We build storage servers whose drives are changed while the server runs. We need a 2.5-inch SFF hot-swap drive tray to carry one drive into each bay.

1. Volume is 200,000 a year, at no more than US$3.50 assembled.
2. It takes any SFF-8201 drive (69.85 ±0.25 mm wide, up to 100.45 long, 7 to 15 high) by its M3 side holes. A screwdriver is allowed for this on the bench.
3. The bay has smooth steel walls 74 mm apart, with a tray every 17.6 mm of height. Guides hold a 16.8 mm high body by the edges of its sides. The seated drive is central, its base 1.65 mm above the tray's underside and its connector end 125.2 mm behind the bay's front edge.
4. The right wall has a slot at the body's mid-height, 8 mm high, 12 long and 4 deep, starting 3 mm behind the front edge.
5. Behind the drive, stay clear from 18 mm left to 27 mm right of centre.
6. The connector takes 50 N over its last 3.5 mm, in and out. The hand gives 15 N at most, without tools. Any handle survives 30 N.
7. Unlocking takes 3 to 10 N from one finger. Life is 500 swaps.
8. Shut, it stands out 5 mm at most.
9. Fans draw air in from the front: 9 W, 15 K rise, room air 10 to 45 °C.
10. Vent holes in the metal front are 6 mm across at most. Sprung earth contacts lie no more than 15 mm apart around the front and touch before the connector does. The drive is earthed too.
11. Two backplane lamps must show at the front. They sit 24.55 and 26.25 mm left of centre, 1.7 above the underside and 10 behind the drive.
12. A loaded tray must not rattle.
13. Empty mass is 50 g at most.
14. Plastics are UL 94 V-0. Leave room for a 24 x 12 mm label.

We have presses, moulding, die casting, machining, laser cutting, spring winding, plating and painting, and the usual fastener, electronics and optics suppliers.

## Design

**Where the room is**

The widest drive is 70.1 mm and the bay 74, so each side has 1.95 mm for structure, earth contact and anything that stops rattle. In height, a 15 mm drive on a base at 1.65 reaches 16.65, just inside the 16.8 body. The drive's front end lies 24.75 mm behind the bay's edge, and that depth must hold the closing mechanism, the vents and the shielding.

I compare three ways to make the sides. Moulded plastic can't earth the drive. A die casting fits, but it needs trimming and machined holes, which the price won't bear. Sheet metal gives cross wall, two rails and ledges from one progressive die. In steel I take 0.8 mm, its stiffness still to be tested. Aluminium of equal bending stiffness would be about 1.15 mm thick. It would save mass, but it takes 0.35 mm more of each side gap, where I need spring travel. I choose zinc-plated DC01 and accept the weight: the rails alone are 2 x 110 x 16.8 x 0.8 mm, about 23 g before holes.

The rails stand 70.6 mm apart inside. Dimples around the screw holes come in 0.25 mm per side, so the drive is clamped on them at 70.1. A 69.85 drive draws each rail in by 0.125 mm. The outside is 72.2 mm wide, which leaves 0.9 mm to each bay wall.

**Turning 15 N into 50 N**

A straight push fails at once. A lever standing upright has only 16.8 mm of height; on a 7.3 mm cam arm that gives 2.3:1, or 22 N. So the lever lies across the front, with its pin near the right end at 29.7 mm from centre. The bay wall is 7.3 mm beyond the pin and the lever's tip 58.4 mm the other way. That is 8:1, and 50 N needs 6.3 N before friction. I estimate 7 to 11 N with ordinary friction.

A lobe on the lever swings into the wall slot and bears on its front edge, with a flank square to the pull so that it can't jam. Open at 52°, the lobe folds back to 36.5 mm from centre and passes the 37 mm wall. On opening, a heel 9.1 mm from the pin presses on the bay's front edge. It meets the edge after 18° and has pushed the tray out 5.3 mm at 52°.

If a hand puts 30 N on the tip while the tray is jammed, the lobe carries 30 x 58.4 / 7.3 = 240 N. I estimate 73 MPa at the cam's neck, and 91 if the push is at a corner. PC-ABS would not hold that, so the lever is glass-filled nylon, good for about 120 dry. Damp and at 45 °C it holds much less, so the neck isn't proven yet. The pin then sees 270 N. Over the 2.0 mm of pin in the lower ear that is 135 / (2 x 2.0) = 34 MPa, which PC-ABS, yielding near 55, can take, so the bezel stays in the cheaper resin.

**Holding it shut**

The cheapest latch would be a moulded spring arm. Rooted near the cross wall it could be about 17 mm long, and giving 1.4 mm would not overstrain it. But it leaves the mould without preload, so nothing presses the hook home at rest, and plastic held bent instead would relax. So the catch is a separate rigid piece on its own pin, with a coil spring behind it. Its hook overlaps the lever's lip by 1.0 mm and moves 1.4 mm in a 10° swing. The spring gives about 12 N at a 5 mm arm. The thumb rib is 14.3 mm from the pin, so unlocking starts near 4 N and ends near 6 N. A torsion spring on the lever's pin then swings the lever out.

**Air in, radio noise out**

9 W at 15 K needs 9 / (1.2 x 1005 x 15) = 0.5 l/s. The cross wall has 29 hexagons, 4.5 mm across flats, about 504 mm² in all. With rounded corners, each is 5.0 mm at its widest. Three windows in the lever leave about 390 mm², so air passes at 1.3 m/s.

Earth fingers cut from the frame itself would save a piece. But the tray above lies 17.6 mm up, and a finger with its crown 8.8 mm from its root, squeezed 1.4 mm, is strained 1.5 x 0.8 x 1.4 / 8.8² = 2.2% in 0.8 mm sheet and stays bent. In 0.1 mm spring strip it is 0.27%. So a separate stainless shield is clamped between bezel and cross wall, vented like the wall. It has nine long and two short fingers on top, two on each side, and flat skirts underneath for the next tray's fingers. One bar joins the long fingers' tips so that they can't snag. Drive, screws, frame and shield form the earth path.

**Lamps and rattle**

A lamp board in the tray would need its own connector and would eat the price. Two bought 0.75 mm acrylic fibres carry the backplane's light instead. They lie on the left ledge between two beads 0.75 mm high, under a 0.1 mm film on which the drive rests: 0.8 + 0.75 + 0.1 gives the 1.65 mm base height. The right ledge has one bead and a film too. A small retainer snaps onto a tongue at the rear and aims the fibre ends at the lamps.

Against rattle, a 0.2 mm leaf spring is woven through each rail. The drive pushes its nose outward about 5 mm, and its knee comes out through a window to bear on the bay wall.

**Making it**

At 200,000 a year every piece earns its tool. Frame, shield and side springs come from progressive dies, which ask for one thickness, reliefs at the ledge ends and gentle radii in the spring strip. Bezel, lever, catch and retainer are moulded with draft. The bezel's front core forms the air passages, and slides form the catch's chamber. Pins are cold headed, and one size serves both pivots. Films and label are die-cut. Fibres and two 2.2 x 6.5 thread-forming screws are bought.

The bezel's pegs and screws are 57 mm apart. Plastic and steel part by about 57 x 63e-6 x 25 = 0.09 mm when warm, besides moulding scatter. So the right-hand holes locate, and the left ones are slots 0.6 mm longer.

Assembly starts at the bezel: lever with its spring, held swung open, then the pin; catch, pin and coil spring. Shield and frame go on over the pegs, then the screws. The retainer snaps on, the fibres are threaded in from the front, and the films go over them. Last come the side springs, staked on pegs of the rails, and the label.

**Check against the brief**

1. Price: not costed, so US$3.50 isn't shown; quotes are needed before release. One-piece frame, bought fibres instead of a board, and a shared pin serve it.
2. Drive: met for size, 70.1 mm between dimples and 16.65 at the lid. The narrowest, 69.6, draws each rail in by 0.25 mm. With the front screws about 14 mm from the corner, that is 1.5 x 210,000 x 0.8 x 0.25 / 14² = 320 MPa, above DC01's highest yield of 280. A slight set is likely; a stronger steel, or slits that let the screw seats flex, must be worked out and tested. The drive's front end is set down behind the side springs, with its rear held above the turned-in rail ends, and the drive is slid forward and down. The user needs M3 screws with flat wafer heads; countersunk heads are deeper than the sheet.
3. Bay: met, with a 73.2 mm bezel, a 16.8 body and the drive's end 19.6 + 91.6 + 14 = 125.2 mm behind the bay's edge. The sprung fingers stand beyond this on purpose.
4. Slot: met. The lobe is 6 mm high and enters 3.5 mm.
5. Rear space: met, clear from 19.9 left to 28 right.
6. Push-out is met at 5.3 mm against 3.5. Draw-in is about 4 mm by estimate, to be tested, as is hand force, which nears 15 N if friction reaches 0.3. Turning the catch aside comes on top and must be added; past 15 N, the lip needs a gentler ramp. The 30 N load is to be tested; the cam's neck, in damp, warm nylon, and the pin in bending are the places to work out first, and to thicken if they fall short.
7. Unlocking at 4 to 6 N by calculation; force and 500 swaps to be tested.
8. Standing out: met, 4.1 mm.
9. Air: at 45 °C it is thinner and the need is 0.54 l/s; pressure drop and temperature to be tested.
10. Vents met at 5.0 mm. Contacts are under 10 mm apart, met with the tray central and another below. Under the lowest tray the bay must bring them: does yours? The side fingers are squeezed only 0.46 mm and the two short top ones 0.3, so contact with the tray off centre is to be tested. All touch by about 4 mm before home, just ahead of the connector's 3.5, met. The long fingers take the largest squeeze, 1.4 mm, and must be tested for set.
11. Lamps: the fibres end 1.1 mm from them; brightness to be tested.
12. Rattle: to be tested.
13. Mass: missed, 58 g against 50. The full-height steel rails and the ledge under the fibres are the price of earthing, tall drives and lamps without a board. Sheet can come 0.05 mm too thick, which adds about 2.6 g to the frame, so windows punched in rails and ledges must take out 10.6 g, not 8: at least 10.6 / (0.00785 x 0.85), about 1,600 mm² of sheet. Their places, and whether the rails stay stiff enough, have to be worked out.
14. Mouldings, films and label are V-0. The label is cut from the same polycarbonate as the films, as common polyester label stock has no rating. The acrylic fibres, 0.14 g together, have none either, so this is missed for them. I know no cheap V-0 kind: may they stay as they are? The label is 27 x 14 mm, met.

The model that follows still has the heavy frame. Please don't release it until the frame is lightened, the points above are worked out and you have answered on the fibres and the lowest tray.

design.py (build123d, millimetres) builds the pieces and their assembly, and ends with product, the parts list, where each made piece names the folder of its shop programs. Its other words: bodies: what moves as one, the first standing still; joins: how the copies of a body hold; joints: a tree, each at 0 in the pose drawn; after: joints that move first; holds_by: the pair that keeps a setting, or hand, or load; flexible: thin and springy; stops: copies that meet at the end of a range; springs: their two ends; order: each copy with the way it comes from, and how far; show: about six seconds of the product at work; stands: false if it is held, hung or bolted down; mounted: what a wall, door or bench holds; set: formed after fitting; part_of: the larger machine; in_place: wound, tied or threaded where it sits; yearly: how many are made in a year; spec: the ratings, loads, sizes and flows of such a product; turn: leaves its place by turning; tools: tool points with their payload.

FILE: design.py
"""2.5-inch hot-swap drive tray. y = 0 is the front face of the frame's cross wall."""
from math import cos, radians, sin, sqrt, tan

from build123d import *


HEIGHT = 16.8  # a drive 15 high lies within rails and bezel
MID = HEIGHT / 2
DRAFT, WALL_DRAFT = 0.6, 1
PLAY, SEAM = 0.3, 0.2
FORWARD, REARWARD, LEFT = Vector(0, -1, 0), Vector(0, 1, 0), Vector(-1, 0, 0)
FILM, FIBRE = 0.1, 0.75

# Frame: its rails and screw holes take a 2.5-inch drive to SFF-8201
SHEET, SHEET_R = 0.8, 0.4
DRIVE_W = 70.1  # the widest drive
DRIVE_HOLE = 3.2  # M3 tray screws with wafer heads, 4.5 x 0.5, sit in dimples, lower than the staked pegs; not countersunk
DIMPLE, DIMPLE_H = DRIVE_HOLE + 2 * SHEET, 0.25  # the drive is clamped on them, clear of the side springs' roots and the label
RAIL_IN = DRIVE_W / 2 + DIMPLE_H
RAIL_OUT = RAIL_IN + SHEET
LEDGE_Y0, LEDGE_Y1 = 3, 103.9
NOTCH_W, NOTCH_Z = 1, 1.4  # bend relief at the ledges' front ends
LEDGE_X = {-1: 19.5, 1: 22.7}  # inner edges, left and right
CONNECTOR_Y, CONNECTOR_X = 92, 28  # the right ledge narrows beside the drive's connector
BEADS_X = {-1: [(21, 23.2), (27.6, 31)], 1: [(24.2, 32.2)]}  # beads carry films and drive; the left pair flank the light pipes
BEAD_Y0, BEAD_Y1, BEAD_H, BEAD_R = 14, {-1: 102, 1: 90}, FIBRE, 1
TIP_Y, TIP_LENGTH, TIP_ANGLE = 106.8, 4.5, 22  # the rails' ends turn in, as a lead-in
TIP_Z0 = {-1: 3.8, 1: 2.2}
TIP_CHAMFER, KEY_NOTCH = 1.5, (2.2, 6.8, 11.8)  # depth, from z, to z
DRIVE_HOLES_Y = (15, 15 + 76.6)
FILM_Z = SHEET + BEAD_H
DRIVE_HOLE_Z = FILM_Z + FILM + 3  # the drive lies on the films
UPPER_HOLE, UPPER_HOLE_Z, UPPER_HOLE_SHIFT = 2.8, 13.7, 1
RELIEF_LENGTH, RELIEF_X, RELIEF_Z = 6, 33.7, 1.2  # slots through the ledges' bends, under the dimples
CORNER_WINDOW_X, CORNER_WINDOW_Y, CORNER_WINDOW_H = 33.5, 6.8, 3.6
TONGUE_X0, TONGUE_X1, TONGUE_END = -33.9, -28.1, 112.6  # carries the retainer
TONGUE_Y, TONGUE_RISE, TONGUE_ANGLE = 104.6, 1.2, 35
TONGUE_X = (TONGUE_X0 + TONGUE_X1) / 2
BARB_HOLE_W, BARB_HOLE_Y0, BARB_HOLE_Y1 = 2.6, 107.4, 108.45

# Holes through cross wall and shield: a honeycomb of vents, screws near the rails with a locating peg above each
VENT, VENT_R, VENT_PITCH, VENTS_X = 4.5, 0.7, 5.3, 2.4
VENT_ROWS = [[(VENTS_X + VENT_PITCH * (i - (count - 1) / 2), MID + row * VENT_PITCH * sin(radians(60))) for i in range(count)] for row, count in ((-1, 10), (0, 9), (1, 10))]
SCREWS_X, SCREW_HOLE, SCREW_LENGTH = (-26, 31), 2.4, 6.5
LOCATOR, LOCATOR_HOLE, LOCATOR_Z, LOCATOR_LENGTH = 2, 2.1, 13.6, 3.8
PITCH_PLAY = 0.6  # the right holes set the bezel; the left ones are slots, longer by this, for its shrinkage and growth
PIPE_NOTCH_X, PIPE_NOTCH_Z = (-32.6, -27.8), (1, 2.8)

# Side springs: each is woven through its rail and staked on the outside; a drive bends it aside, and its knee then presses on the bay's wall
LEAF, LEAF_R, LEAF_W, LEAF_Z = 0.2, 1.2, 4.2, 5
LEAF_WINDOW_H, LEAF_WINDOW_Y, LEAF_SLOT_Y = 4.8, (26, 49.8), (58, 60.6)
LEAF_PEGS_Y, LEAF_HOLE_Y, LEAF_END = (63, 71.4), 67.2, 75.2
PEG, PEG_HOLE, PEG_HEAD, PEG_HEAD_H, PEG_PIT = 1.5, 1.6, 2.1, 0.1, 0.4
WEAVE = 35  # the slant at which a root goes through its slot
STRAP_HOLE, STRAP_HOLE_Y, STRAP_PITCH = 0.9, 51.7, 2.2
STRAP_HOLES = [(STRAP_HOLE_Y + STRAP_PITCH * i, LEAF_Z + s * (LEAF_WINDOW_H - STRAP_HOLE) / 2) for i in range(3) for s in (-1, 1)]
LEAF_PATH = [(RAIL_OUT + LEAF / 2, LEAF_END), (RAIL_OUT + LEAF / 2, LEAF_SLOT_Y[1] - 0.5, LEAF_R), (RAIL_IN - LEAF / 2, LEAF_SLOT_Y[0] + 0.5, LEAF_R),
             (RAIL_IN - LEAF / 2, LEAF_WINDOW_Y[1] - 0.5, LEAF_R), (RAIL_OUT - LEAF / 2, 41.3, LEAF_R), (30, 30.5, LEAF_R), (30.5, 28.8)]

# Shield
FOIL, FOIL_R = 0.1, 0.4
SHIELD_X = 35
FINGERS, FINGER_W, FINGER_PITCH, FIRST_FINGER_X = 9, 3.3, 6.4, -24.1
FINGERS_X = [FIRST_FINGER_X + FINGER_PITCH * i for i in range(FINGERS)]
FLANGE_X0, FLANGE_X1 = FINGERS_X[0] - FINGER_W / 2, FINGERS_X[-1] + FINGER_W / 2
FLANGE_SLOT_Y, TIP_BAR = (-6.5, -2), 1.2  # one bar ties the long fingers' tips
HEM_Y = -12.8  # the fold at their roots is left whole
RECESS, REAR_CHAMFER, FINGER_POCKET = 0.6, 0.3, 1.4
FLANGE_Z = HEIGHT - RECESS + FOIL / 2
PLATE_BOTTOM, PLATE_TOP = FOIL + FOIL_R, HEIGHT - RECESS - FOIL_R
SHORT_FINGER_W, SIDE_FINGER_W, SIDE_FINGER_TIP_W, SIDE_FINGER_PITCH = 3.5, 3, 2, 6.8
SHORT_FINGERS_X = [(-SHIELD_X, SHORT_FINGER_W - SHIELD_X), (SHIELD_X - SHORT_FINGER_W, SHIELD_X)]
SKIRTS_X, SKIRT_Y = [(FLANGE_X0, FLANGE_X1), *SHORT_FINGERS_X], -10  # flush with the underside; all the next tray's fingers land on them
SIDE_FINGERS_Z = (MID - SIDE_FINGER_PITCH / 2, MID + SIDE_FINGER_PITCH / 2)
SIDE_FINGER_X, SIDE_FINGER_TAPER_Y = 35.6, 1

# Middle lines of the shield's fingers: ends, and corners with their inner radii; a squeezed long finger props its tail on the cross wall
PLATE_Y, NOSE, NOSE_Y, SIDE_NOSE_Y = -FOIL / 2, 0.95, -13.4, -4.6
LONG_FINGER = [(PLATE_Y, MID), (PLATE_Y, FLANGE_Z, FOIL_R), (NOSE_Y, FLANGE_Z, FOIL_R), (NOSE_Y, FLANGE_Z + NOSE, FOIL_R), (-3.1, HEIGHT + 2.5, 7), (3.6, HEIGHT - 0.7)]
SHORT_FINGER = [(PLATE_Y, MID), (PLATE_Y, HEIGHT - 0.1, FOIL_R), (-3.2, HEIGHT + 1.2, 2), (-7, HEIGHT - 0.1)]
SKIRT = [(PLATE_Y, MID), (PLATE_Y, FOIL / 2, FOIL_R), (SKIRT_Y, FOIL / 2)]
SIDE_FINGER = [(0, PLATE_Y), (SIDE_FINGER_X, PLATE_Y, FOIL_R), (SIDE_FINGER_X, SIDE_NOSE_Y, FOIL_R), (SIDE_FINGER_X + NOSE, SIDE_NOSE_Y, FOIL_R), (37.6, -0.8, 5), (35.7, 6)]

# Front: lever and bezel share one concave face
FACE_R, FACE_X, FACE_Y = 100, -1.5, -17
FACE_CENTRE = (FACE_X, FACE_Y - FACE_R)
FACE_TRIM = 0.5  # lever and thumb rib stay this far within the bezel's height, to pass the bay's edges
PIVOT, SWING = (29.7, -15.8), 52
PIN, PIN_LENGTH, PIN_POINT = 2, 15.4, 0.3
PIN_HEAD, PIN_HEAD_H, PIN_HEAD_R = 2.8, 0.5, 0.3
PIN_SEAT, PIN_BORE, HEAD_RECESS, HEAD_RECESS_H = 1.98, 2.2, 3.6, 0.6  # a knurl under the pin's head bites into the seat
PIN_DEPTH = HEAD_RECESS_H + PIN_LENGTH + 0.1

# Lever
LEVER_X0, LEVER_X1, LEVER_BODY_X = -28.7, 36.4, (-27.2, 23.1)
LEVER_PLATE, LEVER_CHAMFER, LEVER_DEPTH, LEVER_BODY_H = 1.5, 0.4, 5.2, 12.8
HEEL_X, HEEL_Y = 32.5, (-23.7, -22)  # the heel's back pushes on the bay's front
BACK_X, BACK_Y = 21.1, -11  # its back runs straight, so it deepens toward the hub
WINDOWS_X, WINDOW_H = [(-26, -9.8), (-7.5, 6.2), (8.5, 20)], 10
PANEL_X, PANEL_H, PANEL_DEPTH = (22.7, 33.6), 14.2, 0.3
CAM_H, CAM_BACK_Y, HUB_R, SLEEVE, SLEEVE_H = 6, -13.6, 4.2, 4.4, 10.7
BAY_X, BAY_SLOT_Y = 37, -16.6
LOBE_X, LOBE_R, LOBE_ROOT, LOBE_BACK = 39.4, 1.1, (34.4, -20.4), 15
FLANK_X, FLANK_R = 36.2, 0.6  # the lobe's slanted face is hollowed to a square flank, so that it can't jam on the bay's edge
LOBE_Y = BAY_SLOT_Y + LOBE_R
CAM_CORE = [(23.3, -18.3), (33.2, -21.2), (33.2, -19.7), (34.6, -16.2), (34.6, -15.2), (23.3, -15.2)]  # hollow from below
LIP_Y, LIP, LIP_END = -16.7, 0.9, (-27.4, -12.8)  # the lip's ramp turns the catch aside, and the hook drops in before it

# Catch: only its thumb rib shows; behind the bezel's pad it rocks on a pin of its own
THUMB_X, THUMB_Y, THUMB_R = (-35.5, -33.7), (-23.7, -22.45), 0.7
CATCH_PIVOT, CATCH_SWING = (-27.5, -8.8), 10
CATCH_PLATE, CATCH_HUB_R, CATCH_KNEE_Y, CATCH_TAIL_X = 2.4, 2.2, -16, -35.9
HOOK_BITE, HOOK_GAP, HOOK_RAMP, HOOK_LAND = 1, 0.4, 1.5, 0.4
HOOK_X, HOOK_Y = LEVER_X0 + HOOK_BITE, LIP_Y - HOOK_GAP
HAUNCH, HAUNCH_Y = 0.9, -21.5  # thickens the neck behind the thumb rib
SPRING_X, SPRING_LENGTH, SPRING_PEG, SPRING_PEG_LENGTH = -32.5, 9.3, 2.4, 2
SPRING_D, SPRING_WIRE, SPRING_COILS, SPRING_FREE = 3.8, 0.6, 8, 12
SPRING_SEAT_Y = -SPRING_LENGTH  # its other end bears on the cross wall

# Lever spring
COIL_R, COIL_WIRE, COIL_TURNS, COIL_PITCH, COIL_PRELOAD = 2.6, 0.5, 3.5, 0.52, 70
COIL_Z = MID + CAM_H / 2 + COIL_WIRE / 2
COIL_LEGS = (6.3, 7.8)  # on the lever, on the bezel

# Bezel
BEZEL_X, BACK, FRONT = 36.6, -FOIL, -25
PAD_X0, PAD_X1 = THUMB_X[1], LEVER_X0 - PLAY
ARROW_X, ARROW_R, ARROW_DEPTH = -31, 1.7, 0.5
CORNER_Y, CORNER_TIP = -18, (-35.3, -21.3)  # the left corner leans in behind the thumb rib
EAR_R, EAR, SHOULDER_Y, CHEEK_Y = 4.2, 2.8, -13.8, -12.3
LOWER_EAR = [(32.6, -18.8), (35.5, -16.6)]  # it runs on into the side
LOBE_SLOT_H = 7.4

# Inside the bezel
WALL, RIB = 1.6, 1.3
RIB_X, RIB_Y, PARTITION_X, PARTITION_Y = 8.5, (-10.4, -3), -24.9, -14.1
POST_X, POST_Y, RIGHT_RIB_X, EAR_X = -34.2, -6.3, 28.4, 24
STOP_Y, STOP_WEB = -8.7, 3.6  # the open lever's lobe lies flat on this web, which also carries the right screw
CHAMBER_Y, CHAMBER_Z0, CHAMBER_Z1, PIPE_ROOM_Z = -19.4, 1.7, 14.4, 3.3
BOSS, PILOT, PILOT_DEPTH, PILOT_MOUTH, LOCATOR_FOOT = 4.6, 1.75, 6.4, 2.4, 2.6
COLLAR, COLLAR_BORE, COLLAR_LENGTH = 6.4, SPRING_D + 0.4, BACK - POST_Y + 0.15
LEG_SEAT_X, LEG_SEAT_Y, LEG_SEAT_Z = (21.75, 27.7), PIVOT[1] + COIL_R + COIL_WIRE / 2, 12.4  # wide enough to wind the lever's spring as it goes in

# Light pipes: clad fibres, which lie on the left ledge under its film, from the backplane's lamps to the bezel
LENS, LENS_LENGTH, PIPE_HOLE, PIPE_FUNNEL, PIPE_PITCH = 1.3, 0.7, 0.9, 1.4, 1.7
PIPE_FRONT_X, PIPE_X = -32.1, -26.25
PIPE_FRONT_Z, PIPE_Z, PIPE_REAR_Z = 2.3, SHEET + FIBRE / 2, 1.7
PIPE_Y0, PIPE_Y1, PIPE_SWERVE_Y, PIPE_RISE_Y = -21.1, 114.5, (-7.5, 13), (104, 111)

# Retainer, films and label
RETAINER_X, RETAINER_Y, RETAINER_Z = (-35.1, -19.9), (106, PIPE_Y1), (0, 3.6)
BACK_WALL, BACK_WALL_X, BACK_WALL_H = 2, -33.5, 4.6
LEFT_FILM = (-BEADS_X[-1][1][1], -BEADS_X[-1][0][0], BEAD_Y0, 105)  # x from, to; y from, to
RIGHT_FILM = (*BEADS_X[1][0], BEAD_Y0, BEAD_Y1[1])
LABEL, STICKER_R = (61, 88, 1.8, 15.8), 0.5


def span(u0, u1, v0, v1, mode=Mode.ADD):
    """A rectangle by its sides."""
    return Polygon((u0, v0), (u1, v0), (u1, v1), (u0, v1), align=None, mode=mode)


def strip(path, thickness):
    """The section of a bent strip, from its middle line."""
    with BuildSketch() as section:
        with BuildLine():
            FilletPolyline([p[:2] for p in path], radius=[p[2] + thickness / 2 for p in path[1:-1]])
        trace(line_width=thickness)
    return section.sketch


def drawn(face, way, length, angle):
    """A face drawn out along `way`, narrowing by the draft."""
    prism, neutral = Solid.extrude(face, Vector(way) * length), Plane(face.center(), z_dir=way)
    return prism.draft(prism.faces() - prism.faces().filter_by(neutral), neutral, angle)


def drafted(x0, x1, y0, y1, z0, z1, wide):
    """A block or pocket with draft, at full size on the side that `wide` points to."""
    size = Vector(x1 - x0, y1 - y0, z1 - z0)
    mouth = Solid.make_box(*size, Plane((x0, y0, z0))).faces().sort_by(Axis((0, 0, 0), wide))[-1]
    return drawn(mouth, -wide, abs(size.dot(wide)), DRAFT)


def parted(sketch, level, z0, z1):
    """A sketch on a mould's parting level, drawn down and up with draft."""
    face = Pos(0, 0, level) * sketch.face()
    return [drawn(face, (0, 0, -1), level - z0, WALL_DRAFT), drawn(face, (0, 0, 1), z1 - level, WALL_DRAFT)]


def face_y(x, depth=0):
    return FACE_CENTRE[1] + sqrt((FACE_R + depth) ** 2 - (x - FACE_X) ** 2)


def rail_path():
    """Middle line of the right half of the frame, seen from above."""
    x = RAIL_IN + SHEET / 2
    return [(0, SHEET / 2), (x, SHEET / 2, SHEET_R), (x, TIP_Y, SHEET_R), (x - TIP_LENGTH * sin(radians(TIP_ANGLE)), TIP_Y + TIP_LENGTH * cos(radians(TIP_ANGLE)))]


def ledge_path(side):
    return [(RAIL_IN + SHEET / 2, MID), (RAIL_IN + SHEET / 2, SHEET / 2, SHEET_R), (LEDGE_X[side], SHEET / 2)]


def tongue_path():
    z = SHEET / 2
    return [(LEDGE_Y1, z), (TONGUE_Y, z, SHEET_R), (TONGUE_Y + TONGUE_RISE / tan(radians(TONGUE_ANGLE)), z + TONGUE_RISE, SHEET_R), (TONGUE_END, z + TONGUE_RISE)]


def lobe_back(along):
    """A point on the lobe's straight back, this far from its nose."""
    slope = radians(LOBE_BACK)
    return Vector(LOBE_X + LOBE_R * sin(slope) - along * cos(slope), LOBE_Y + LOBE_R * cos(slope) + along * sin(slope))


def wall_openings(notch_z):
    """Vents, holes for screws and pegs, and the light pipes' notch, as seen from the front."""
    with BuildSketch() as openings:
        with Locations(sum(VENT_ROWS, [])):
            RegularPolygon(VENT / 2, 6, major_radius=False, rotation=90)
        fillet(openings.vertices(), VENT_R)
        for z, hole in ((MID, SCREW_HOLE), (LOCATOR_Z, LOCATOR_HOLE)):
            with Locations((SCREWS_X[0], z)):
                SlotCenterToCenter(PITCH_PLAY, hole)
            with Locations((SCREWS_X[1], z)):
                Circle(hole / 2)
        span(*PIPE_NOTCH_X, notch_z, PIPE_NOTCH_Z[1])
    return openings.sketch


def half_frame(side, staked):
    """Half the cross wall with one rail and its ledge; side is -1 for the left."""
    bend_top = SHEET + SHEET_R
    tip = Plane((*rail_path()[-1], 0), x_dir=(-sin(radians(TIP_ANGLE)), cos(radians(TIP_ANGLE)), 0), z_dir=(cos(radians(TIP_ANGLE)), sin(radians(TIP_ANGLE)), 0))
    outside, drive_holes = Plane.YZ.offset(RAIL_OUT), [(y, DRIVE_HOLE_Z) for y in DRIVE_HOLES_Y]
    with BuildPart() as half:
        extrude(strip(rail_path(), SHEET), HEIGHT, dir=(0, 0, 1))
        with BuildSketch(outside):  # reliefs at both ends of the ledge, and the corner windows
            span(LEDGE_Y0 - NOTCH_W, LEDGE_Y0, 0, NOTCH_Z)
            span(LEDGE_Y0, LEDGE_Y1, 0, bend_top)
            span(LEDGE_Y1, TONGUE_END, 0, TIP_Z0[side])
            for z in SIDE_FINGERS_Z:
                span(0, CORNER_WINDOW_Y, z - CORNER_WINDOW_H / 2, z + CORNER_WINDOW_H / 2)
        extrude(amount=CORNER_WINDOW_X - RAIL_OUT, mode=Mode.SUBTRACT)
        with BuildSketch(Plane.XZ.offset(-LEDGE_Y0)):
            add(strip(ledge_path(side), SHEET))
            span(0, RAIL_OUT, 0, bend_top, Mode.INTERSECT)
        extrude(amount=LEDGE_Y0 - LEDGE_Y1)
        for level, mode in ((SHEET, Mode.ADD), (0, Mode.SUBTRACT)):  # embossed beads and dimples
            with BuildSketch(Plane.XY.offset(level)):
                for x0, x1 in BEADS_X[side]:
                    with Locations(((x0 + x1) / 2, (BEAD_Y0 + BEAD_Y1[side]) / 2)):
                        RectangleRounded(x1 - x0 + 2 * BEAD_H, BEAD_Y1[side] - BEAD_Y0 + 2 * BEAD_H, BEAD_R + BEAD_H)
            extrude(amount=BEAD_H, taper=45, mode=mode)
            with Locations(outside.offset(-level - DIMPLE_H / 2)), Locations(drive_holes):
                Cone(DIMPLE / 2, DIMPLE / 2 + DIMPLE_H, DIMPLE_H, mode=mode)
        with BuildSketch():
            for y in DRIVE_HOLES_Y:
                span(RELIEF_X, RAIL_OUT, y - RELIEF_LENGTH / 2, y + RELIEF_LENGTH / 2)
            if side > 0:
                span(0, CONNECTOR_X, CONNECTOR_Y, LEDGE_Y1)
        extrude(amount=RELIEF_Z, mode=Mode.SUBTRACT)
        with BuildSketch(tip):
            with Locations((0, HEIGHT), (0, TIP_Z0[side])):
                RegularPolygon(TIP_CHAMFER, 4)
            if side > 0:
                depth, z0, z1 = KEY_NOTCH
                Polygon((0, z0), (0, z1), (-depth, z0), align=None)
        extrude(amount=SHEET, both=True, mode=Mode.SUBTRACT)
        with BuildSketch(outside):
            for y0, y1 in (LEAF_WINDOW_Y, LEAF_SLOT_Y):
                with Locations(((y0 + y1) / 2, LEAF_Z)):
                    RectangleRounded(y1 - y0, LEAF_WINDOW_H, SHEET_R)
            with Locations(STRAP_HOLES):
                Circle(STRAP_HOLE / 2)
            with Locations([(y + UPPER_HOLE_SHIFT, UPPER_HOLE_Z) for y in DRIVE_HOLES_Y]):
                Circle(UPPER_HOLE / 2)
            with Locations(drive_holes):
                Circle(DRIVE_HOLE / 2)
        extrude(amount=-SHEET - DIMPLE_H, mode=Mode.SUBTRACT)
        with Locations(outside), Locations([(y, LEAF_Z) for y in LEAF_PEGS_Y]):  # half-sheared pegs
            Cylinder(PEG / 2, LEAF if staked else PEG_PIT, align=(Align.CENTER, Align.CENTER, Align.MIN))
            if staked:
                with Locations((0, 0, LEAF + PEG_HEAD_H / 2)):
                    Cylinder(PEG_HEAD / 2, PEG_HEAD_H)
            with Locations((0, 0, PEG_PIT / 2 - SHEET)):
                Cylinder(PEG / 2, PEG_PIT, mode=Mode.SUBTRACT)
    return half.part if side > 0 else half.part.mirror(Plane.YZ)

def make_frame(staked=True):
    with BuildPart() as frame:
        add([half_frame(side, staked) for side in (-1, 1)])
        extrude(Plane.XZ * wall_openings(0), SHEET, dir=REARWARD, mode=Mode.SUBTRACT)
        with BuildSketch(Plane.YZ.offset(TONGUE_X0)):
            add(strip(tongue_path(), SHEET))
        extrude(amount=TONGUE_X1 - TONGUE_X0)
        with BuildSketch():
            span(TONGUE_X - BARB_HOLE_W / 2, TONGUE_X + BARB_HOLE_W / 2, BARB_HOLE_Y0, BARB_HOLE_Y1)
        extrude(amount=TONGUE_RISE + SHEET, mode=Mode.SUBTRACT)
    return frame.part

def make_side_spring():
    with BuildPart() as leaf:
        extrude(strip(LEAF_PATH, LEAF), LEAF_W / 2, both=True)
        with BuildSketch(Plane.YZ.offset(RAIL_OUT)):
            with Locations([(y, 0) for y in (*LEAF_PEGS_Y, LEAF_HOLE_Y)]):
                Circle(PEG_HOLE / 2)
        extrude(amount=LEAF, mode=Mode.SUBTRACT)
    return leaf.part


def make_shield():
    def band(path, x0, x1):
        extrude(Plane.YZ.offset(x0) * strip(path, FOIL), x1 - x0, dir=(1, 0, 0))

    with BuildPart() as shield:
        with BuildSketch(Plane.XZ):
            span(-SHIELD_X, SHIELD_X, PLATE_BOTTOM, PLATE_TOP)
        extrude(amount=FOIL)
        band(LONG_FINGER, FLANGE_X0, FLANGE_X1)
        for x0, x1 in SKIRTS_X:
            band(SKIRT, x0, x1)
        for x0, x1 in SHORT_FINGERS_X:
            band(SHORT_FINGER, x0, x1)
        with BuildSketch(Plane.YZ, mode=Mode.PRIVATE) as gap:  # between two long fingers: from the fold to the tip bar, and a slot in the flange
            span(HEM_Y, LONG_FINGER[-1][0] - TIP_BAR, FLANGE_Z + FOIL, 2 * HEIGHT)
            span(*FLANGE_SLOT_Y, MID, HEIGHT)
        for x in FINGERS_X[:-1]:
            extrude(Pos(x + FINGER_W / 2) * gap.sketch, FINGER_PITCH - FINGER_W, dir=(1, 0, 0), mode=Mode.SUBTRACT)
        with BuildPart(mode=Mode.PRIVATE) as side_finger:
            extrude(strip(SIDE_FINGER, FOIL), SIDE_FINGER_W / 2, both=True)
            with BuildSketch(Plane.YZ):
                Polygon(*[(y, s * w / 2) for s in (-1, 1) for y, w in [(FRONT, SIDE_FINGER_W), (SIDE_FINGER_TAPER_Y, SIDE_FINGER_W), (SIDE_FINGER[-1][1] + FOIL, SIDE_FINGER_TIP_W)][::-s]], align=None)
            extrude(amount=2 * BEZEL_X, dir=(1, 0, 0), mode=Mode.INTERSECT)
        add([Pos(0, 0, z) * Rot(0, turn, 0) * side_finger.part for z in SIDE_FINGERS_Z for turn in (0, 180)])
        with BuildSketch(Plane.XZ):
            add(wall_openings(PIPE_NOTCH_Z[0]))
            with Locations((SPRING_X, MID)):
                Circle(COLLAR_BORE / 2)
        extrude(amount=2 * FOIL, both=True, mode=Mode.SUBTRACT)
    return shield.part


# The bezel's pockets, by the side that their steel leaves to
ROOM_Z, HUB_ROOM_Z = (WALL, HEIGHT - WALL), (EAR, HEIGHT - EAR)
AIR_X = PARTITION_X + RIB
PASSAGES_X = [(AIR_X, -RIB_X - RIB / 2), (RIB / 2 - RIB_X, RIB_X - RIB / 2), (RIB_X + RIB / 2, LEG_SEAT_X[0])]
FRONT_POCKETS = [
    (PAD_X1, EAR_X, FRONT, PARTITION_Y, *ROOM_Z),  # the shut lever stops against the partition
    (AIR_X, EAR_X, FRONT, LEG_SEAT_Y, *ROOM_Z),
    (AIR_X, LEG_SEAT_X[0], FRONT, RIB_Y[0], *ROOM_Z),
    *[(x0, x1, FRONT, RIB_Y[1] + PLAY, *ROOM_Z) for x0, x1 in PASSAGES_X],  # air passages
    (RIB_X, PIVOT[0], FRONT, LEG_SEAT_Y, *HUB_ROOM_Z),  # between the ears
    (RIB_X, PIVOT[0], FRONT, RIB_Y[0], EAR, LEG_SEAT_Z),  # under the spring's seat
    (LEG_SEAT_X[1], BEZEL_X + 1, FRONT, CHEEK_Y, *HUB_ROOM_Z),
    (LEG_SEAT_X[1], BEZEL_X - RIB, FRONT, STOP_Y, *HUB_ROOM_Z),
    (PIVOT[0], BEZEL_X + 1, FRONT, STOP_Y, MID - LOBE_SLOT_H / 2, MID + LOBE_SLOT_H / 2),  # the lobe swings in here
    *[(RIGHT_RIB_X + RIB, -POST_X, FRONT, BACK - RIB, *z) for z in ((EAR, MID - STOP_WEB / 2), (MID + STOP_WEB / 2, HEIGHT - EAR))]]
LEFT_POCKETS = [(-BEZEL_X, x, y, POST_Y, CHAMBER_Z0, CHAMBER_Z1) for x, y in [(PARTITION_X, CHAMBER_Y), (PAD_X0, FRONT)]]  # the catch's chamber, and beside the pad
FINGER_POCKETS = [(x0 - PLAY, x1 + PLAY, SHORT_FINGER[-1][0] - 2 * PLAY, BACK) for x0, x1 in SHORT_FINGERS_X]  # the short fingers' tips dip into these
REAR_POCKETS = [
    (POST_X, PARTITION_X, BACK - COLLAR_LENGTH, BACK, CHAMBER_Z0, CHAMBER_Z1),
    (*PIPE_NOTCH_X, POST_Y + SEAM, BACK, *PIPE_NOTCH_Z),  # the light pipes dip toward the ledge
    (AIR_X, RIGHT_RIB_X, RIB_Y[1], BACK, *ROOM_Z),  # the air spreads over all the vents
    (BACK_X, RIGHT_RIB_X, LEG_SEAT_Y + RIB, BACK, *ROOM_Z),
    *[(*sorted((s * (SIDE_FINGER_X - FOIL / 2 - PLAY), s * (BEZEL_X + 1))), SIDE_NOSE_Y - 0.7, BACK, z - CORNER_WINDOW_H / 2, z + CORNER_WINDOW_H / 2)
      for s in (-1, 1) for z in SIDE_FINGERS_Z]]  # for the side fingers


def catch_chamber():
    """The catch's room, with a bevel behind the pad for its haunch."""
    with BuildPart() as chamber:
        add([drafted(*pocket, LEFT) for pocket in LEFT_POCKETS])
        with BuildSketch(Plane.XY.offset(PIPE_ROOM_Z)):
            Polygon((PAD_X0, HAUNCH_Y), (PAD_X0 + HAUNCH + PLAY, CHAMBER_Y + SEAM), (PAD_X0, CHAMBER_Y + SEAM), align=None)
        extrude(amount=CHAMBER_Z1 - PIPE_ROOM_Z - 0.1)
    return chamber.part


def make_bezel():
    side = lambda y: BEZEL_X + y * tan(radians(DRAFT))
    rear, (left_x, right_x) = Plane.XZ.offset(-BACK), SCREWS_X
    stop = [(lobe_back(along) - PIVOT).rotate(Axis.Z, SWING) + PIVOT for along in (-1, 4)]
    with BuildPart() as bezel:
        with BuildSketch():
            Polygon((BEZEL_X, BACK), (-BEZEL_X, BACK), (-side(CORNER_Y), CORNER_Y), CORNER_TIP, (PAD_X0, face_y(PAD_X0)), (PIVOT[0], FRONT), PIVOT,
                    *LOWER_EAR, (side(SHOULDER_Y), SHOULDER_Y), align=None)
            with BuildSketch(mode=Mode.SUBTRACT):  # room for the lever's face plate
                with Locations(FACE_CENTRE):
                    Circle(FACE_R + LEVER_PLATE + SEAM)
                span(-BEZEL_X, PAD_X1, FACE_CENTRE[1], 0, Mode.SUBTRACT)
            with Locations(FACE_CENTRE):
                Circle(FACE_R, mode=Mode.SUBTRACT)
            with Locations(PIVOT):
                Circle(EAR_R)
        extrude(amount=HEIGHT)
        with BuildSketch(Plane.XY.offset(HEIGHT)):  # the upper ear stands free of the shoulder
            span(PIVOT[0] + 1, BEZEL_X, FRONT, SHOULDER_Y)
            with Locations(PIVOT):
                Circle(EAR_R, mode=Mode.SUBTRACT)
            span(PIVOT[0], PIVOT[0] + EAR_R, PIVOT[1], 0, Mode.SUBTRACT)
        extrude(amount=-MID, mode=Mode.SUBTRACT)
        add([drafted(*pocket, FORWARD) for pocket in FRONT_POCKETS], mode=Mode.SUBTRACT)
        add([drafted(*pocket, REARWARD) for pocket in REAR_POCKETS], mode=Mode.SUBTRACT)
        with BuildSketch(rear.offset(RIB)), Locations((right_x, MID)):
            Circle(BOSS / 2)
        extrude(amount=BACK - RIB - STOP_Y, taper=DRAFT)
        with BuildSketch(Plane.XY.offset(MID)):  # the open lever's stop
            Polygon(stop[0], stop[1], (BEZEL_X, stop[1].Y), (BEZEL_X, stop[0].Y), align=None)
        extrude(amount=LOBE_SLOT_H / 2 - SEAM, both=True, mode=Mode.SUBTRACT)
        for x, z, diameter in ((SPRING_X, MID, COLLAR), (left_x, MID, BOSS), (left_x, LOCATOR_Z, LOCATOR_FOOT)):  # the collar guides the catch spring
            with BuildSketch(rear.offset(COLLAR_LENGTH)), Locations((x, z)):
                Circle(diameter / 2)
            extrude(amount=-COLLAR_LENGTH, taper=DRAFT)
        with BuildSketch(rear), Locations((SPRING_X, MID)):
            Circle(COLLAR_BORE / 2)
        extrude(amount=COLLAR_LENGTH, taper=DRAFT, mode=Mode.SUBTRACT)
        with Locations(rear.reverse()), Locations([(x, -MID) for x in SCREWS_X]):
            CounterSinkHole(PILOT / 2, PILOT_MOUTH / 2, PILOT_DEPTH, 90)
        with BuildSketch(rear), Locations([(x, LOCATOR_Z) for x in SCREWS_X]):  # these pegs lead shield and frame before the catch spring bears
            Circle(LOCATOR / 2)
        extrude(amount=-LOCATOR_LENGTH, taper=DRAFT)
        chamfer(bezel.edges().group_by(Axis.Y)[-1], PLAY)
        add(catch_chamber(), mode=Mode.SUBTRACT)
        with BuildSketch(Plane.XY.offset(HEIGHT - RECESS)):  # recesses for the shield
            span(FLANGE_X0 - PLAY, FLANGE_X1 + PLAY, NOSE_Y - SEAM, BACK)
        extrude(amount=RECESS, mode=Mode.SUBTRACT)
        with BuildSketch():
            span(-SHIELD_X - PLAY, SHIELD_X + PLAY, SKIRT_Y - SEAM, BACK)
        extrude(amount=FOIL, mode=Mode.SUBTRACT)
        with BuildSketch(Plane.XY.offset(HEIGHT)):
            for pocket in FINGER_POCKETS:
                span(*pocket)
        extrude(amount=-FINGER_POCKET, mode=Mode.SUBTRACT)
        chamfer([bezel.edges().sort_by_distance((0, BACK, z))[0] for z in (FOIL, HEIGHT - RECESS)], REAR_CHAMFER)
        with Locations(Location((*PIVOT, HEIGHT)), Location((*CATCH_PIVOT, 0), (180, 0, 0))):
            CounterBoreHole(PIN_SEAT / 2, HEAD_RECESS / 2, HEAD_RECESS_H, PIN_DEPTH)
        with Locations(Plane.XZ.offset(-FRONT)), Locations([(PIPE_FRONT_X + i * PIPE_PITCH, PIPE_FRONT_Z) for i in (0, 1)]):  # status lights
            CounterBoreHole(PIPE_HOLE / 2, LENS / 2, PIPE_Y0 + LENS_LENGTH - FRONT, LIP_Y - FRONT)
        spot = Vector(ARROW_X, face_y(ARROW_X, ARROW_DEPTH), MID)
        with BuildSketch(Plane(spot, x_dir=(0, 0, 1), z_dir=Vector(*FACE_CENTRE, MID) - spot)):
            RegularPolygon(ARROW_R, 3, rotation=90)  # the arrow shows the catch's way
        extrude(amount=1, dir=FORWARD, mode=Mode.SUBTRACT)
    return bezel.part


def lever_front():
    """All that lies before the lever's face, with its windows and label panel."""
    with BuildPart() as front:
        with BuildSketch(Plane.XY.offset(MID)), Locations(FACE_CENTRE):
            Circle(FACE_R)
        with BuildSketch(Plane.XY.offset(MID)):
            span(FACE_X, LEVER_X1 + 5, FRONT - 5, HEEL_Y[0])
        extrude(amount=HEIGHT, both=True)
        with BuildSketch(Plane.XY.offset(MID)):
            with Locations(FACE_CENTRE):
                Circle(FACE_R + PANEL_DEPTH)
            span(*PANEL_X, FRONT - 5, 0, Mode.INTERSECT)
        extrude(amount=PANEL_H / 2, both=True)
        add([drafted(x0, x1, FRONT, BACK_Y + 1, MID - WINDOW_H / 2, MID + WINDOW_H / 2, FORWARD) for x0, x1 in WINDOWS_X])
    return front.part


def lever_band(x0, x1, depth):
    """The lever's plan from x0 to x1, as deep as this behind its face."""
    with BuildSketch() as band:
        span(x0, x1, FRONT - 1, 0)
        with Locations(FACE_CENTRE):
            Circle(FACE_R + depth, mode=Mode.INTERSECT)
    return band.sketch


def make_lever():
    hollow, (jamb_x, mullion_x), cam_x = (FLANK_X, BAY_SLOT_Y), WINDOWS_X[0], BACK_X - PLAY
    with BuildPart() as lever:
        with BuildSketch(mode=Mode.PRIVATE) as plate:
            add(lever_band(LEVER_X0, HEEL_X, LEVER_PLATE))
            Polygon((HEEL_X, face_y(HEEL_X, LEVER_PLATE)), (HEEL_X, FRONT - 1), (LEVER_X1, FRONT - 1), (LEVER_X1, HEEL_Y[1]), align=None)
        add(parted(plate.sketch, MID, FACE_TRIM, HEIGHT - FACE_TRIM))
        ends = lever.faces().filter_by(Axis.Z)
        chamfer([edge for end in ends for edge in end.edges().sort_by(lambda edge: edge.center().Y)[-4:] if abs((edge % 0.5).X) > 0.5], LEVER_CHAMFER)
        with BuildSketch(mode=Mode.PRIVATE) as body:
            add(lever_band(*LEVER_BODY_X, LEVER_DEPTH))
            Polygon((mullion_x, FACE_Y), (BACK_X, FACE_Y), (BACK_X, BACK_Y), (FACE_X, BACK_Y), (mullion_x, face_y(mullion_x, LEVER_DEPTH)), align=None)
        add(parted(body.sketch, MID, MID - LEVER_BODY_H / 2, MID + LEVER_BODY_H / 2))
        with BuildSketch(mode=Mode.PRIVATE) as lip:
            Polygon((LEVER_X0, LIP_Y), (jamb_x, LIP_Y), (jamb_x, LIP_END[1]), LIP_END, (LEVER_X0, LIP_Y + LIP), align=None)
        add(parted(lip.sketch, MID, PIPE_ROOM_Z, HEIGHT - PIPE_ROOM_Z))
        with BuildSketch(Plane.XY.offset(MID)) as cam:
            Polygon((cam_x, FRONT), (LOBE_ROOT[0], FRONT), LOBE_ROOT, hollow, (LOBE_X, BAY_SLOT_Y), lobe_back(0), lobe_back(9), (PIVOT[0], CAM_BACK_Y), (cam_x, CAM_BACK_Y), align=None)
            fillet(cam.vertices().sort_by_distance(hollow)[0], FLANK_R)
            with Locations((LOBE_X, LOBE_Y)):
                Circle(LOBE_R)
            with Locations(PIVOT):
                Circle(HUB_R)
        extrude(amount=CAM_H / 2, both=True)
        with BuildSketch(Plane.XY.offset(MID)):
            Polygon(*CAM_CORE, align=None)
            with Locations(PIVOT):
                Circle(COIL_R, mode=Mode.SUBTRACT)
        extrude(amount=-CAM_H / 2, mode=Mode.SUBTRACT)
        with BuildSketch(mode=Mode.PRIVATE) as sleeve, Locations(PIVOT):
            Circle(SLEEVE / 2)
        add(parted(sleeve.sketch, MID, MID - SLEEVE_H / 2, MID + SLEEVE_H / 2))
        with Locations((*PIVOT, MID)):
            Cylinder(PIN_BORE / 2, HEIGHT, mode=Mode.SUBTRACT)
        add(lever_front(), mode=Mode.SUBTRACT)
    return lever.part


def make_catch():
    x, y = CATCH_PIVOT
    tail_y = y + (POST_Y - y - (x - CATCH_TAIL_X) * sin(radians(CATCH_SWING))) / cos(radians(CATCH_SWING))  # the tail stops on the bezel's post
    thumb_y, hook_front, neck_x = sum(THUMB_Y) / 2, HOOK_Y - HOOK_LAND - HOOK_RAMP, LEVER_X0 - 0.4
    with BuildPart() as catch:
        with BuildSketch(mode=Mode.PRIVATE) as thumb:
            span(*THUMB_X, *THUMB_Y)
            fillet(thumb.vertices().group_by(Axis.Y)[0], THUMB_R)
        add(parted(thumb.sketch, MID, FACE_TRIM, HEIGHT - FACE_TRIM))
        with BuildSketch(mode=Mode.PRIVATE) as wall:  # at rest it lies against the pad
            Polygon((PAD_X0, thumb_y), (PAD_X0, CATCH_KNEE_Y), (CATCH_TAIL_X + RIB, tail_y), (CATCH_TAIL_X, tail_y), (PAD_X0 - RIB, CATCH_KNEE_Y), (PAD_X0 - RIB, thumb_y), align=None)
        add(parted(wall.sketch, MID, CHAMBER_Z0 + PLAY, CHAMBER_Z1 - PLAY))
        with BuildSketch(mode=Mode.PRIVATE) as haunch:
            Polygon((PAD_X0 - RIB / 2, thumb_y), (PAD_X0 + HAUNCH, hook_front), (PAD_X0 - RIB / 2, PARTITION_Y), align=None)
        add(parted(haunch.sketch, MID, PIPE_ROOM_Z + PLAY, CHAMBER_Z1 - PLAY))
        with BuildSketch(Plane.XY.offset(MID)):  # the hook has a ramp in front and a square shoulder behind
            Polygon((PAD_X0 - RIB / 2, hook_front), (HOOK_X - HOOK_RAMP, hook_front), (HOOK_X, HOOK_Y - HOOK_LAND), (HOOK_X, HOOK_Y), (neck_x, HOOK_Y), (neck_x, PARTITION_Y),
                    (x + 1.5, y - 1.5), (x, SPRING_SEAT_Y), (CATCH_TAIL_X + RIB / 2, SPRING_SEAT_Y), align=None)
        extrude(amount=CATCH_PLATE / 2, both=True)
        with BuildSketch(mode=Mode.PRIVATE) as hub, Locations(CATCH_PIVOT):
            Circle(CATCH_HUB_R)
        add(parted(hub.sketch, MID, PIPE_ROOM_Z, CHAMBER_Z1 - PLAY))
        with Locations((x, y, MID)):
            Cylinder(PIN_BORE / 2, HEIGHT, mode=Mode.SUBTRACT)
        with BuildSketch(Plane.XZ.offset(-SPRING_SEAT_Y)), Locations((SPRING_X, MID)):
            Circle(SPRING_PEG / 2)
        extrude(amount=-SPRING_PEG_LENGTH)
    return catch.part

def make_pin():
    with BuildPart() as pin:
        with BuildSketch(Plane.XZ) as profile:
            span(0, PIN / 2, -PIN_LENGTH, 0)
            span(0, PIN_HEAD / 2, 0, PIN_HEAD_H)
            fillet(profile.vertices().group_by(Axis.Y)[-1].sort_by(Axis.X)[-1], PIN_HEAD_R)
            chamfer(profile.vertices().group_by(Axis.Y)[0].sort_by(Axis.X)[-1], PIN_POINT)
        revolve(axis=Axis.Z)
    return pin.part


def make_lever_spring():
    with BuildPart() as spring:
        with BuildLine() as wire:
            coil = Helix(COIL_PITCH, COIL_PITCH * COIL_TURNS, COIL_R)
            first = Line(coil @ 0 + FORWARD * COIL_LEGS[0], coil @ 0)
            Line(coil @ 1, coil @ 1 + FORWARD * COIL_LEGS[1])
        with BuildSketch(Plane(first @ 0, z_dir=first % 0)):
            Circle(COIL_WIRE / 2)
        sweep(path=wire.wire())
    return spring.part

def make_catch_spring():
    with BuildPart() as spring:
        with BuildSketch():
            Circle(SPRING_D / 2)
            Circle(SPRING_D / 2 - SPRING_WIRE, mode=Mode.SUBTRACT)
        extrude(amount=SPRING_LENGTH)
    return spring.part


def make_light_pipe():
    """A bought fibre with a lens at one end; no bend is tighter than 15 diameters."""
    (y0, y1), (y2, y3) = PIPE_SWERVE_Y, PIPE_RISE_Y
    with BuildPart() as pipe:
        with BuildLine() as path:
            swerve = Bezier([(PIPE_FRONT_X if i < 3 else PIPE_X, y0 + (y1 - y0) * i / 5, PIPE_FRONT_Z if i < 2 else PIPE_Z) for i in range(6)])
            rise = Bezier([(PIPE_X, y2 + (y3 - y2) * i / 3, PIPE_Z if i < 2 else PIPE_REAR_Z) for i in range(4)])
            Line((PIPE_FRONT_X, PIPE_Y0, PIPE_FRONT_Z), swerve @ 0)
            Line(swerve @ 1, rise @ 0)
            Line(rise @ 1, (PIPE_X, PIPE_Y1, PIPE_REAR_Z))
        front = Plane((PIPE_FRONT_X, PIPE_Y0, PIPE_FRONT_Z), z_dir=REARWARD)
        with BuildSketch(front):
            Circle(FIBRE / 2)
        sweep(path=path.wire())
        with BuildSketch(front):
            Circle(LENS / 2)
        extrude(amount=LENS_LENGTH)
    return pipe.part


# The retainer slides over the tongue; a barb on its lower arm snaps into the tongue's hole
SLOT_X, SLOT_Z0, SLOT_Z1 = (TONGUE_X0 - PLAY / 2, TONGUE_X1 + PLAY / 2), TONGUE_RISE - 0.1, SHEET + TONGUE_RISE + 0.1
ARM_W, ARM_SLIT, ARM_Y, ARM_ROOT_Y = 2.2, 1.1, 106.7, 113.4
BARB_H, BARB_LAND, BARB_Y = 0.5, 0.3, BARB_HOLE_Y1 - 0.1
FUNNEL_Y, LEAD_IN, LEAD_IN_H = 109.5, 1, 0.5
RETAINER_POCKETS = [
    (*SLOT_X, RETAINER_Y[0], TONGUE_END, SLOT_Z0, SLOT_Z1),
    (*SLOT_X, RETAINER_Y[0], ARM_Y, -1, SLOT_Z1),
    *[(x, x + ARM_SLIT, RETAINER_Y[0], ARM_ROOT_Y, -1, SLOT_Z1) for x in (TONGUE_X - ARM_W / 2 - ARM_SLIT, TONGUE_X + ARM_W / 2)],
    (PIPE_X - PIPE_FUNNEL / 2 - 0.1, PIPE_X + PIPE_PITCH + PIPE_FUNNEL / 2 + 0.1, RETAINER_Y[0], FUNNEL_Y, -1, PIPE_REAR_Z + PIPE_FUNNEL / 2 + 0.1)]
BARB_WINDOW = (TONGUE_X - (ARM_W + ARM_SLIT) / 2, TONGUE_X + (ARM_W + ARM_SLIT) / 2, BARB_Y, PIPE_Y1, SLOT_Z0 - 0.05, SLOT_Z1)


def make_retainer():
    (x0, x1), (y0, y1), (z0, z1) = RETAINER_X, RETAINER_Y, RETAINER_Z
    parting = y1 - LEAD_IN
    with BuildPart() as retainer:
        add(drafted(x0, x1, y0, parting, z0, z1, REARWARD))
        add(drafted(BACK_WALL_X, x1, y1 - BACK_WALL, parting, z0, BACK_WALL_H, REARWARD))
        extrude(retainer.faces().sort_by(Axis.Y)[-1], LEAD_IN)
        end = retainer.faces().sort_by(Axis.Y)[-1]  # its leading edges are bevelled, below and on the left
        chamfer([end.edges().sort_by(axis)[0] for axis in (Axis.X, Axis.Z)], LEAD_IN_H, LEAD_IN - 0.1, reference=end)
        add([drafted(*pocket, FORWARD) for pocket in RETAINER_POCKETS], mode=Mode.SUBTRACT)
        with BuildSketch(Plane.YZ.offset(TONGUE_X)):
            Polygon((BARB_HOLE_Y0 - SEAM, SLOT_Z0 - 0.1), (BARB_Y, SLOT_Z0 - 0.1), (BARB_Y, SLOT_Z0 + BARB_H), (BARB_Y - BARB_LAND, SLOT_Z0 + BARB_H), align=None)
        extrude(amount=ARM_W / 2 - 0.1, both=True)
        add(drafted(*BARB_WINDOW, REARWARD), mode=Mode.SUBTRACT)
        with Locations(Plane.XZ.offset(-FUNNEL_Y)), Locations([(PIPE_X + i * PIPE_PITCH, PIPE_REAR_Z) for i in (0, 1)]):
            CounterSinkHole(PIPE_HOLE / 2, PIPE_FUNNEL / 2, y1 - FUNNEL_Y, 12)
    return retainer.part


def sticker(x0, x1, y0, y1):
    with BuildPart() as film:
        with BuildSketch(), Locations(((x0 + x1) / 2, (y0 + y1) / 2)):
            RectangleRounded(x1 - x0, y1 - y0, STICKER_R)
        extrude(amount=FILM)
    return film.part


def make_left_film():
    return sticker(*LEFT_FILM)


def make_right_film():
    return sticker(*RIGHT_FILM)


def make_label():
    return sticker(*LABEL)


def make_screw():
    with BuildPart() as screw:
        with BuildSketch(Plane.XZ):
            Polygon((0, -SCREW_LENGTH), (0.2, -SCREW_LENGTH), (1.1, 1.8 - SCREW_LENGTH), (1.1, 0), (2.1, 0), (2.1, 1.1), (1.4, 1.8), (0, 1.8), align=None)
        revolve(axis=Axis.Z)
    return screw.part


if __name__ == "__main__":
    pin, leaf, pipe, screw = make_pin(), make_side_spring(), make_light_pipe(), make_screw()
    assembly = Compound(children=[
        Location() * make_frame(),  # Frame-1
        Location() * make_bezel(),  # Bezel-1
        Location() * make_lever(),  # Lever-1
        Location() * make_catch(),  # Catch-1
        Location() * make_shield(),  # Shield-1
        Location((*PIVOT, HEIGHT - HEAD_RECESS_H)) * pin,  # Pin-1
        Location((*CATCH_PIVOT, HEAD_RECESS_H), (180, 0, 0)) * pin,  # Pin-2
        Location((*PIVOT, COIL_Z), (0, 0, -90)) * make_lever_spring(),  # Lever spring-1
        Location((SPRING_X, SPRING_SEAT_Y, MID), (-90, 0, 0)) * make_catch_spring(),  # Catch spring-1
        *[Location((0, 0, LEAF_Z), (0, turn, 0)) * leaf for turn in (0, 180)],  # Side spring
        *[Location((i * PIPE_PITCH, 0, 0)) * pipe for i in (0, 1)],  # Light pipe
        Location() * make_retainer(),  # Retainer-1
        Location((0, 0, FILM_Z)) * make_left_film(),  # Left film-1
        Location((0, 0, FILM_Z)) * make_right_film(),  # Right film-1
        Location(Plane.YZ.offset(-RAIL_IN)) * make_label(),  # Label-1
        *[Location((x, SHEET, MID), (-90, 0, 0)) * screw for x in SCREWS_X],  # Screw
    ])

product = {
    "name": "2.5-inch hot-swap drive tray",
    "yearly": 200000,
    "part_of": "server",
    "stands": False, "mounted": ["Frame-1"],  # the bay's guides hold the rails
    "pieces": {
        "Frame": {"folder": "frame", "material": "steel DC01", "finish": "zinc steel", "set": True},
        "Bezel": {"folder": "bezel", "material": "PC-ABS V0", "finish": "black plastic"},
        "Lever": {"folder": "lever", "material": "PA6-GF30 V0", "finish": "black plastic"},
        "Catch": {"folder": "catch", "material": "PC-ABS V0", "finish": "#c8642d plastic"},
        "Shield": {"folder": "shield", "material": "stainless spring steel 301", "finish": "stainless steel", "flexible": True},
        "Pin": {"folder": "pin", "material": "bolt steel 23MnB4", "finish": "zinc steel"},
        "Lever spring": {"folder": "lever_spring", "material": "stainless spring steel 301", "finish": "stainless steel"},
        "Catch spring": {"folder": "catch_spring", "material": "stainless spring steel 301", "finish": "stainless steel"},
        "Side spring": {"folder": "side_spring", "material": "stainless spring steel 301", "finish": "stainless steel", "flexible": True},
        "Light pipe": {"bought": f"clad plastic light fibre {FIBRE} x 137 with lens", "material": "acrylic", "finish": "clear"},
        "Retainer": {"folder": "retainer", "material": "PC-ABS V0", "finish": "black plastic"},
        "Left film": {"folder": "left_film", "material": "PC V0", "finish": "#a8701a plastic"},
        "Right film": {"folder": "right_film", "material": "PC V0", "finish": "#a8701a plastic"},
        "Label": {"folder": "label", "material": "PC V0", "finish": "white plastic"},
        "Screw": {"bought": f"TAPPING 2.2x{SCREW_LENGTH}"},
    },
    "bodies": {"frame": ["Frame-1"], "lever": ["Lever-1"], "catch": ["Catch-1"]},
    "joins": [["Pin-1", "Bezel-1", "press"], ["Pin-2", "Bezel-1", "press"], ["Retainer-1", "Frame-1", "snap"],
              ["Frame-1", "Side spring-1", "stake"], ["Frame-1", "Side spring-2", "stake"],
              *[[film, "Frame-1", "glue"] for film in ("Left film-1", "Right film-1", "Label-1")],
              ["Light pipe-1", "Left film-1", "glue"], ["Light pipe-2", "Left film-1", "glue"]],
    "joints": [
        {"name": "catch", "type": "hinge", "on": "frame", "moves": "catch", "at": [*CATCH_PIVOT, MID], "axis": [0, 0, -1], "range": [0, CATCH_SWING]},
        {"name": "lever", "type": "hinge", "on": "frame", "moves": "lever", "at": [*PIVOT, MID], "axis": [0, 0, 1], "range": [0, SWING],
         "after": {"catch": CATCH_SWING}, "holds_by": ["Catch-1", "Lever-1"]}],
    "stops": [{"joint": joint, "at": at, "between": [copy, "Bezel-1"]} for joint, copy, end in (("catch", "Catch-1", CATCH_SWING), ("lever", "Lever-1", SWING)) for at in (0, end)],
    "springs": [
        {"copy": "Catch spring-1", "from": ["frame", [SPRING_X, 0, MID]], "to": ["catch", [SPRING_X, SPRING_SEAT_Y, MID]]},
        {"copy": "Lever spring-1", "from": ["frame", [PIVOT[0] - COIL_LEGS[1], PIVOT[1] + COIL_R, COIL_Z + COIL_PITCH * COIL_TURNS]], "to": ["lever", [PIVOT[0] - COIL_LEGS[0], PIVOT[1] - COIL_R, COIL_Z]]}],
    "order": [
        {"put": ["Bezel-1"]},
        {"group": "handle", "steps": [{"put": ["Lever-1"]}, {"put": ["Lever spring-1"], "from": [0, 0, 1], "travel": 8}]},
        {"put": ["@handle"], "turn": {"at": [*PIVOT, MID], "axis": [0, 0, 1], "angle": SWING}, "from": [0, -1, 0], "travel": 20},  # it goes in swung open, and its spring's leg meets the seat
        {"put": ["Pin-1"], "from": [0, 0, 1], "travel": 18},
        {"put": ["Catch-1"], "from": [-1, 0, 0], "travel": 15},
        {"put": ["Pin-2"], "from": [0, 0, -1], "travel": 18},
        {"put": ["Catch spring-1"], "from": [0, 1, 0], "travel": 12},
        {"group": "rails", "steps": [{"put": ["Frame-1"]}, {"put": ["Shield-1"], "from": [0, 0, 1], "travel": 20}]},
        {"put": ["@rails"], "from": [0, 1, 0], "travel": 20},
        {"put": ["Screw-1", "Screw-2"], "from": [0, 1, 0], "travel": 10},
        {"put": ["Retainer-1"], "from": [0, 1, 0], "travel": 10},
        {"put": ["Light pipe-1", "Light pipe-2"], "in_place": "threaded"},  # from the front, until the lenses seat
        {"put": ["Left film-1", "Right film-1"], "from": [0, 0, 1], "travel": 20},
        *[{"put": [f"Side spring-{n}"], "turn": {"at": [s * LEAF_PATH[1][0], LEAF_PATH[1][1], LEAF_Z], "axis": [0, 0, -s], "angle": WEAVE},
           "from": [-s * sin(radians(WEAVE)), -cos(radians(WEAVE)), 0], "travel": 18} for n, s in ((1, 1), (2, -1))],  # each root goes through its slot from inside, and is swung onto the pegs
        {"put": ["Label-1"], "from": [1, 0, 0], "travel": 10}],
    "show": [{"move": {"catch": CATCH_SWING}, "seconds": 0.8}, {"move": {"lever": SWING}, "seconds": 1.2}, {"move": {"catch": 0}, "seconds": 0.6},
             {"move": {"lever": 6}, "seconds": 1.6}, {"move": {"catch": CATCH_SWING}, "seconds": 0.4}, {"move": {"lever": 0}, "seconds": 0.6}, {"move": {"catch": 0}, "seconds": 0.4}],
    "spec": {
        "mates": [["Frame-1", "drive 2.5 bay"]],
        "swap": {"pull": [0, -1, 0], "grip": "Lever-1", "release": "catch", "tools": False},
        "air": {"in": [0, -1, 0], "watts": 9, "rise": 15},
        "size": [78, 138, 19], "grams": 58,
        "loads": [{"on": "Lever-1", "newtons": 50, "way": [0, 1, 0], "at": [BAY_X, BAY_SLOT_Y, MID]},  # the bay's wall on the cam, against the connector's drag
                  {"joint": "lever", "newtons": 30}, {"joint": "catch", "newtons": 30}],
    },
}
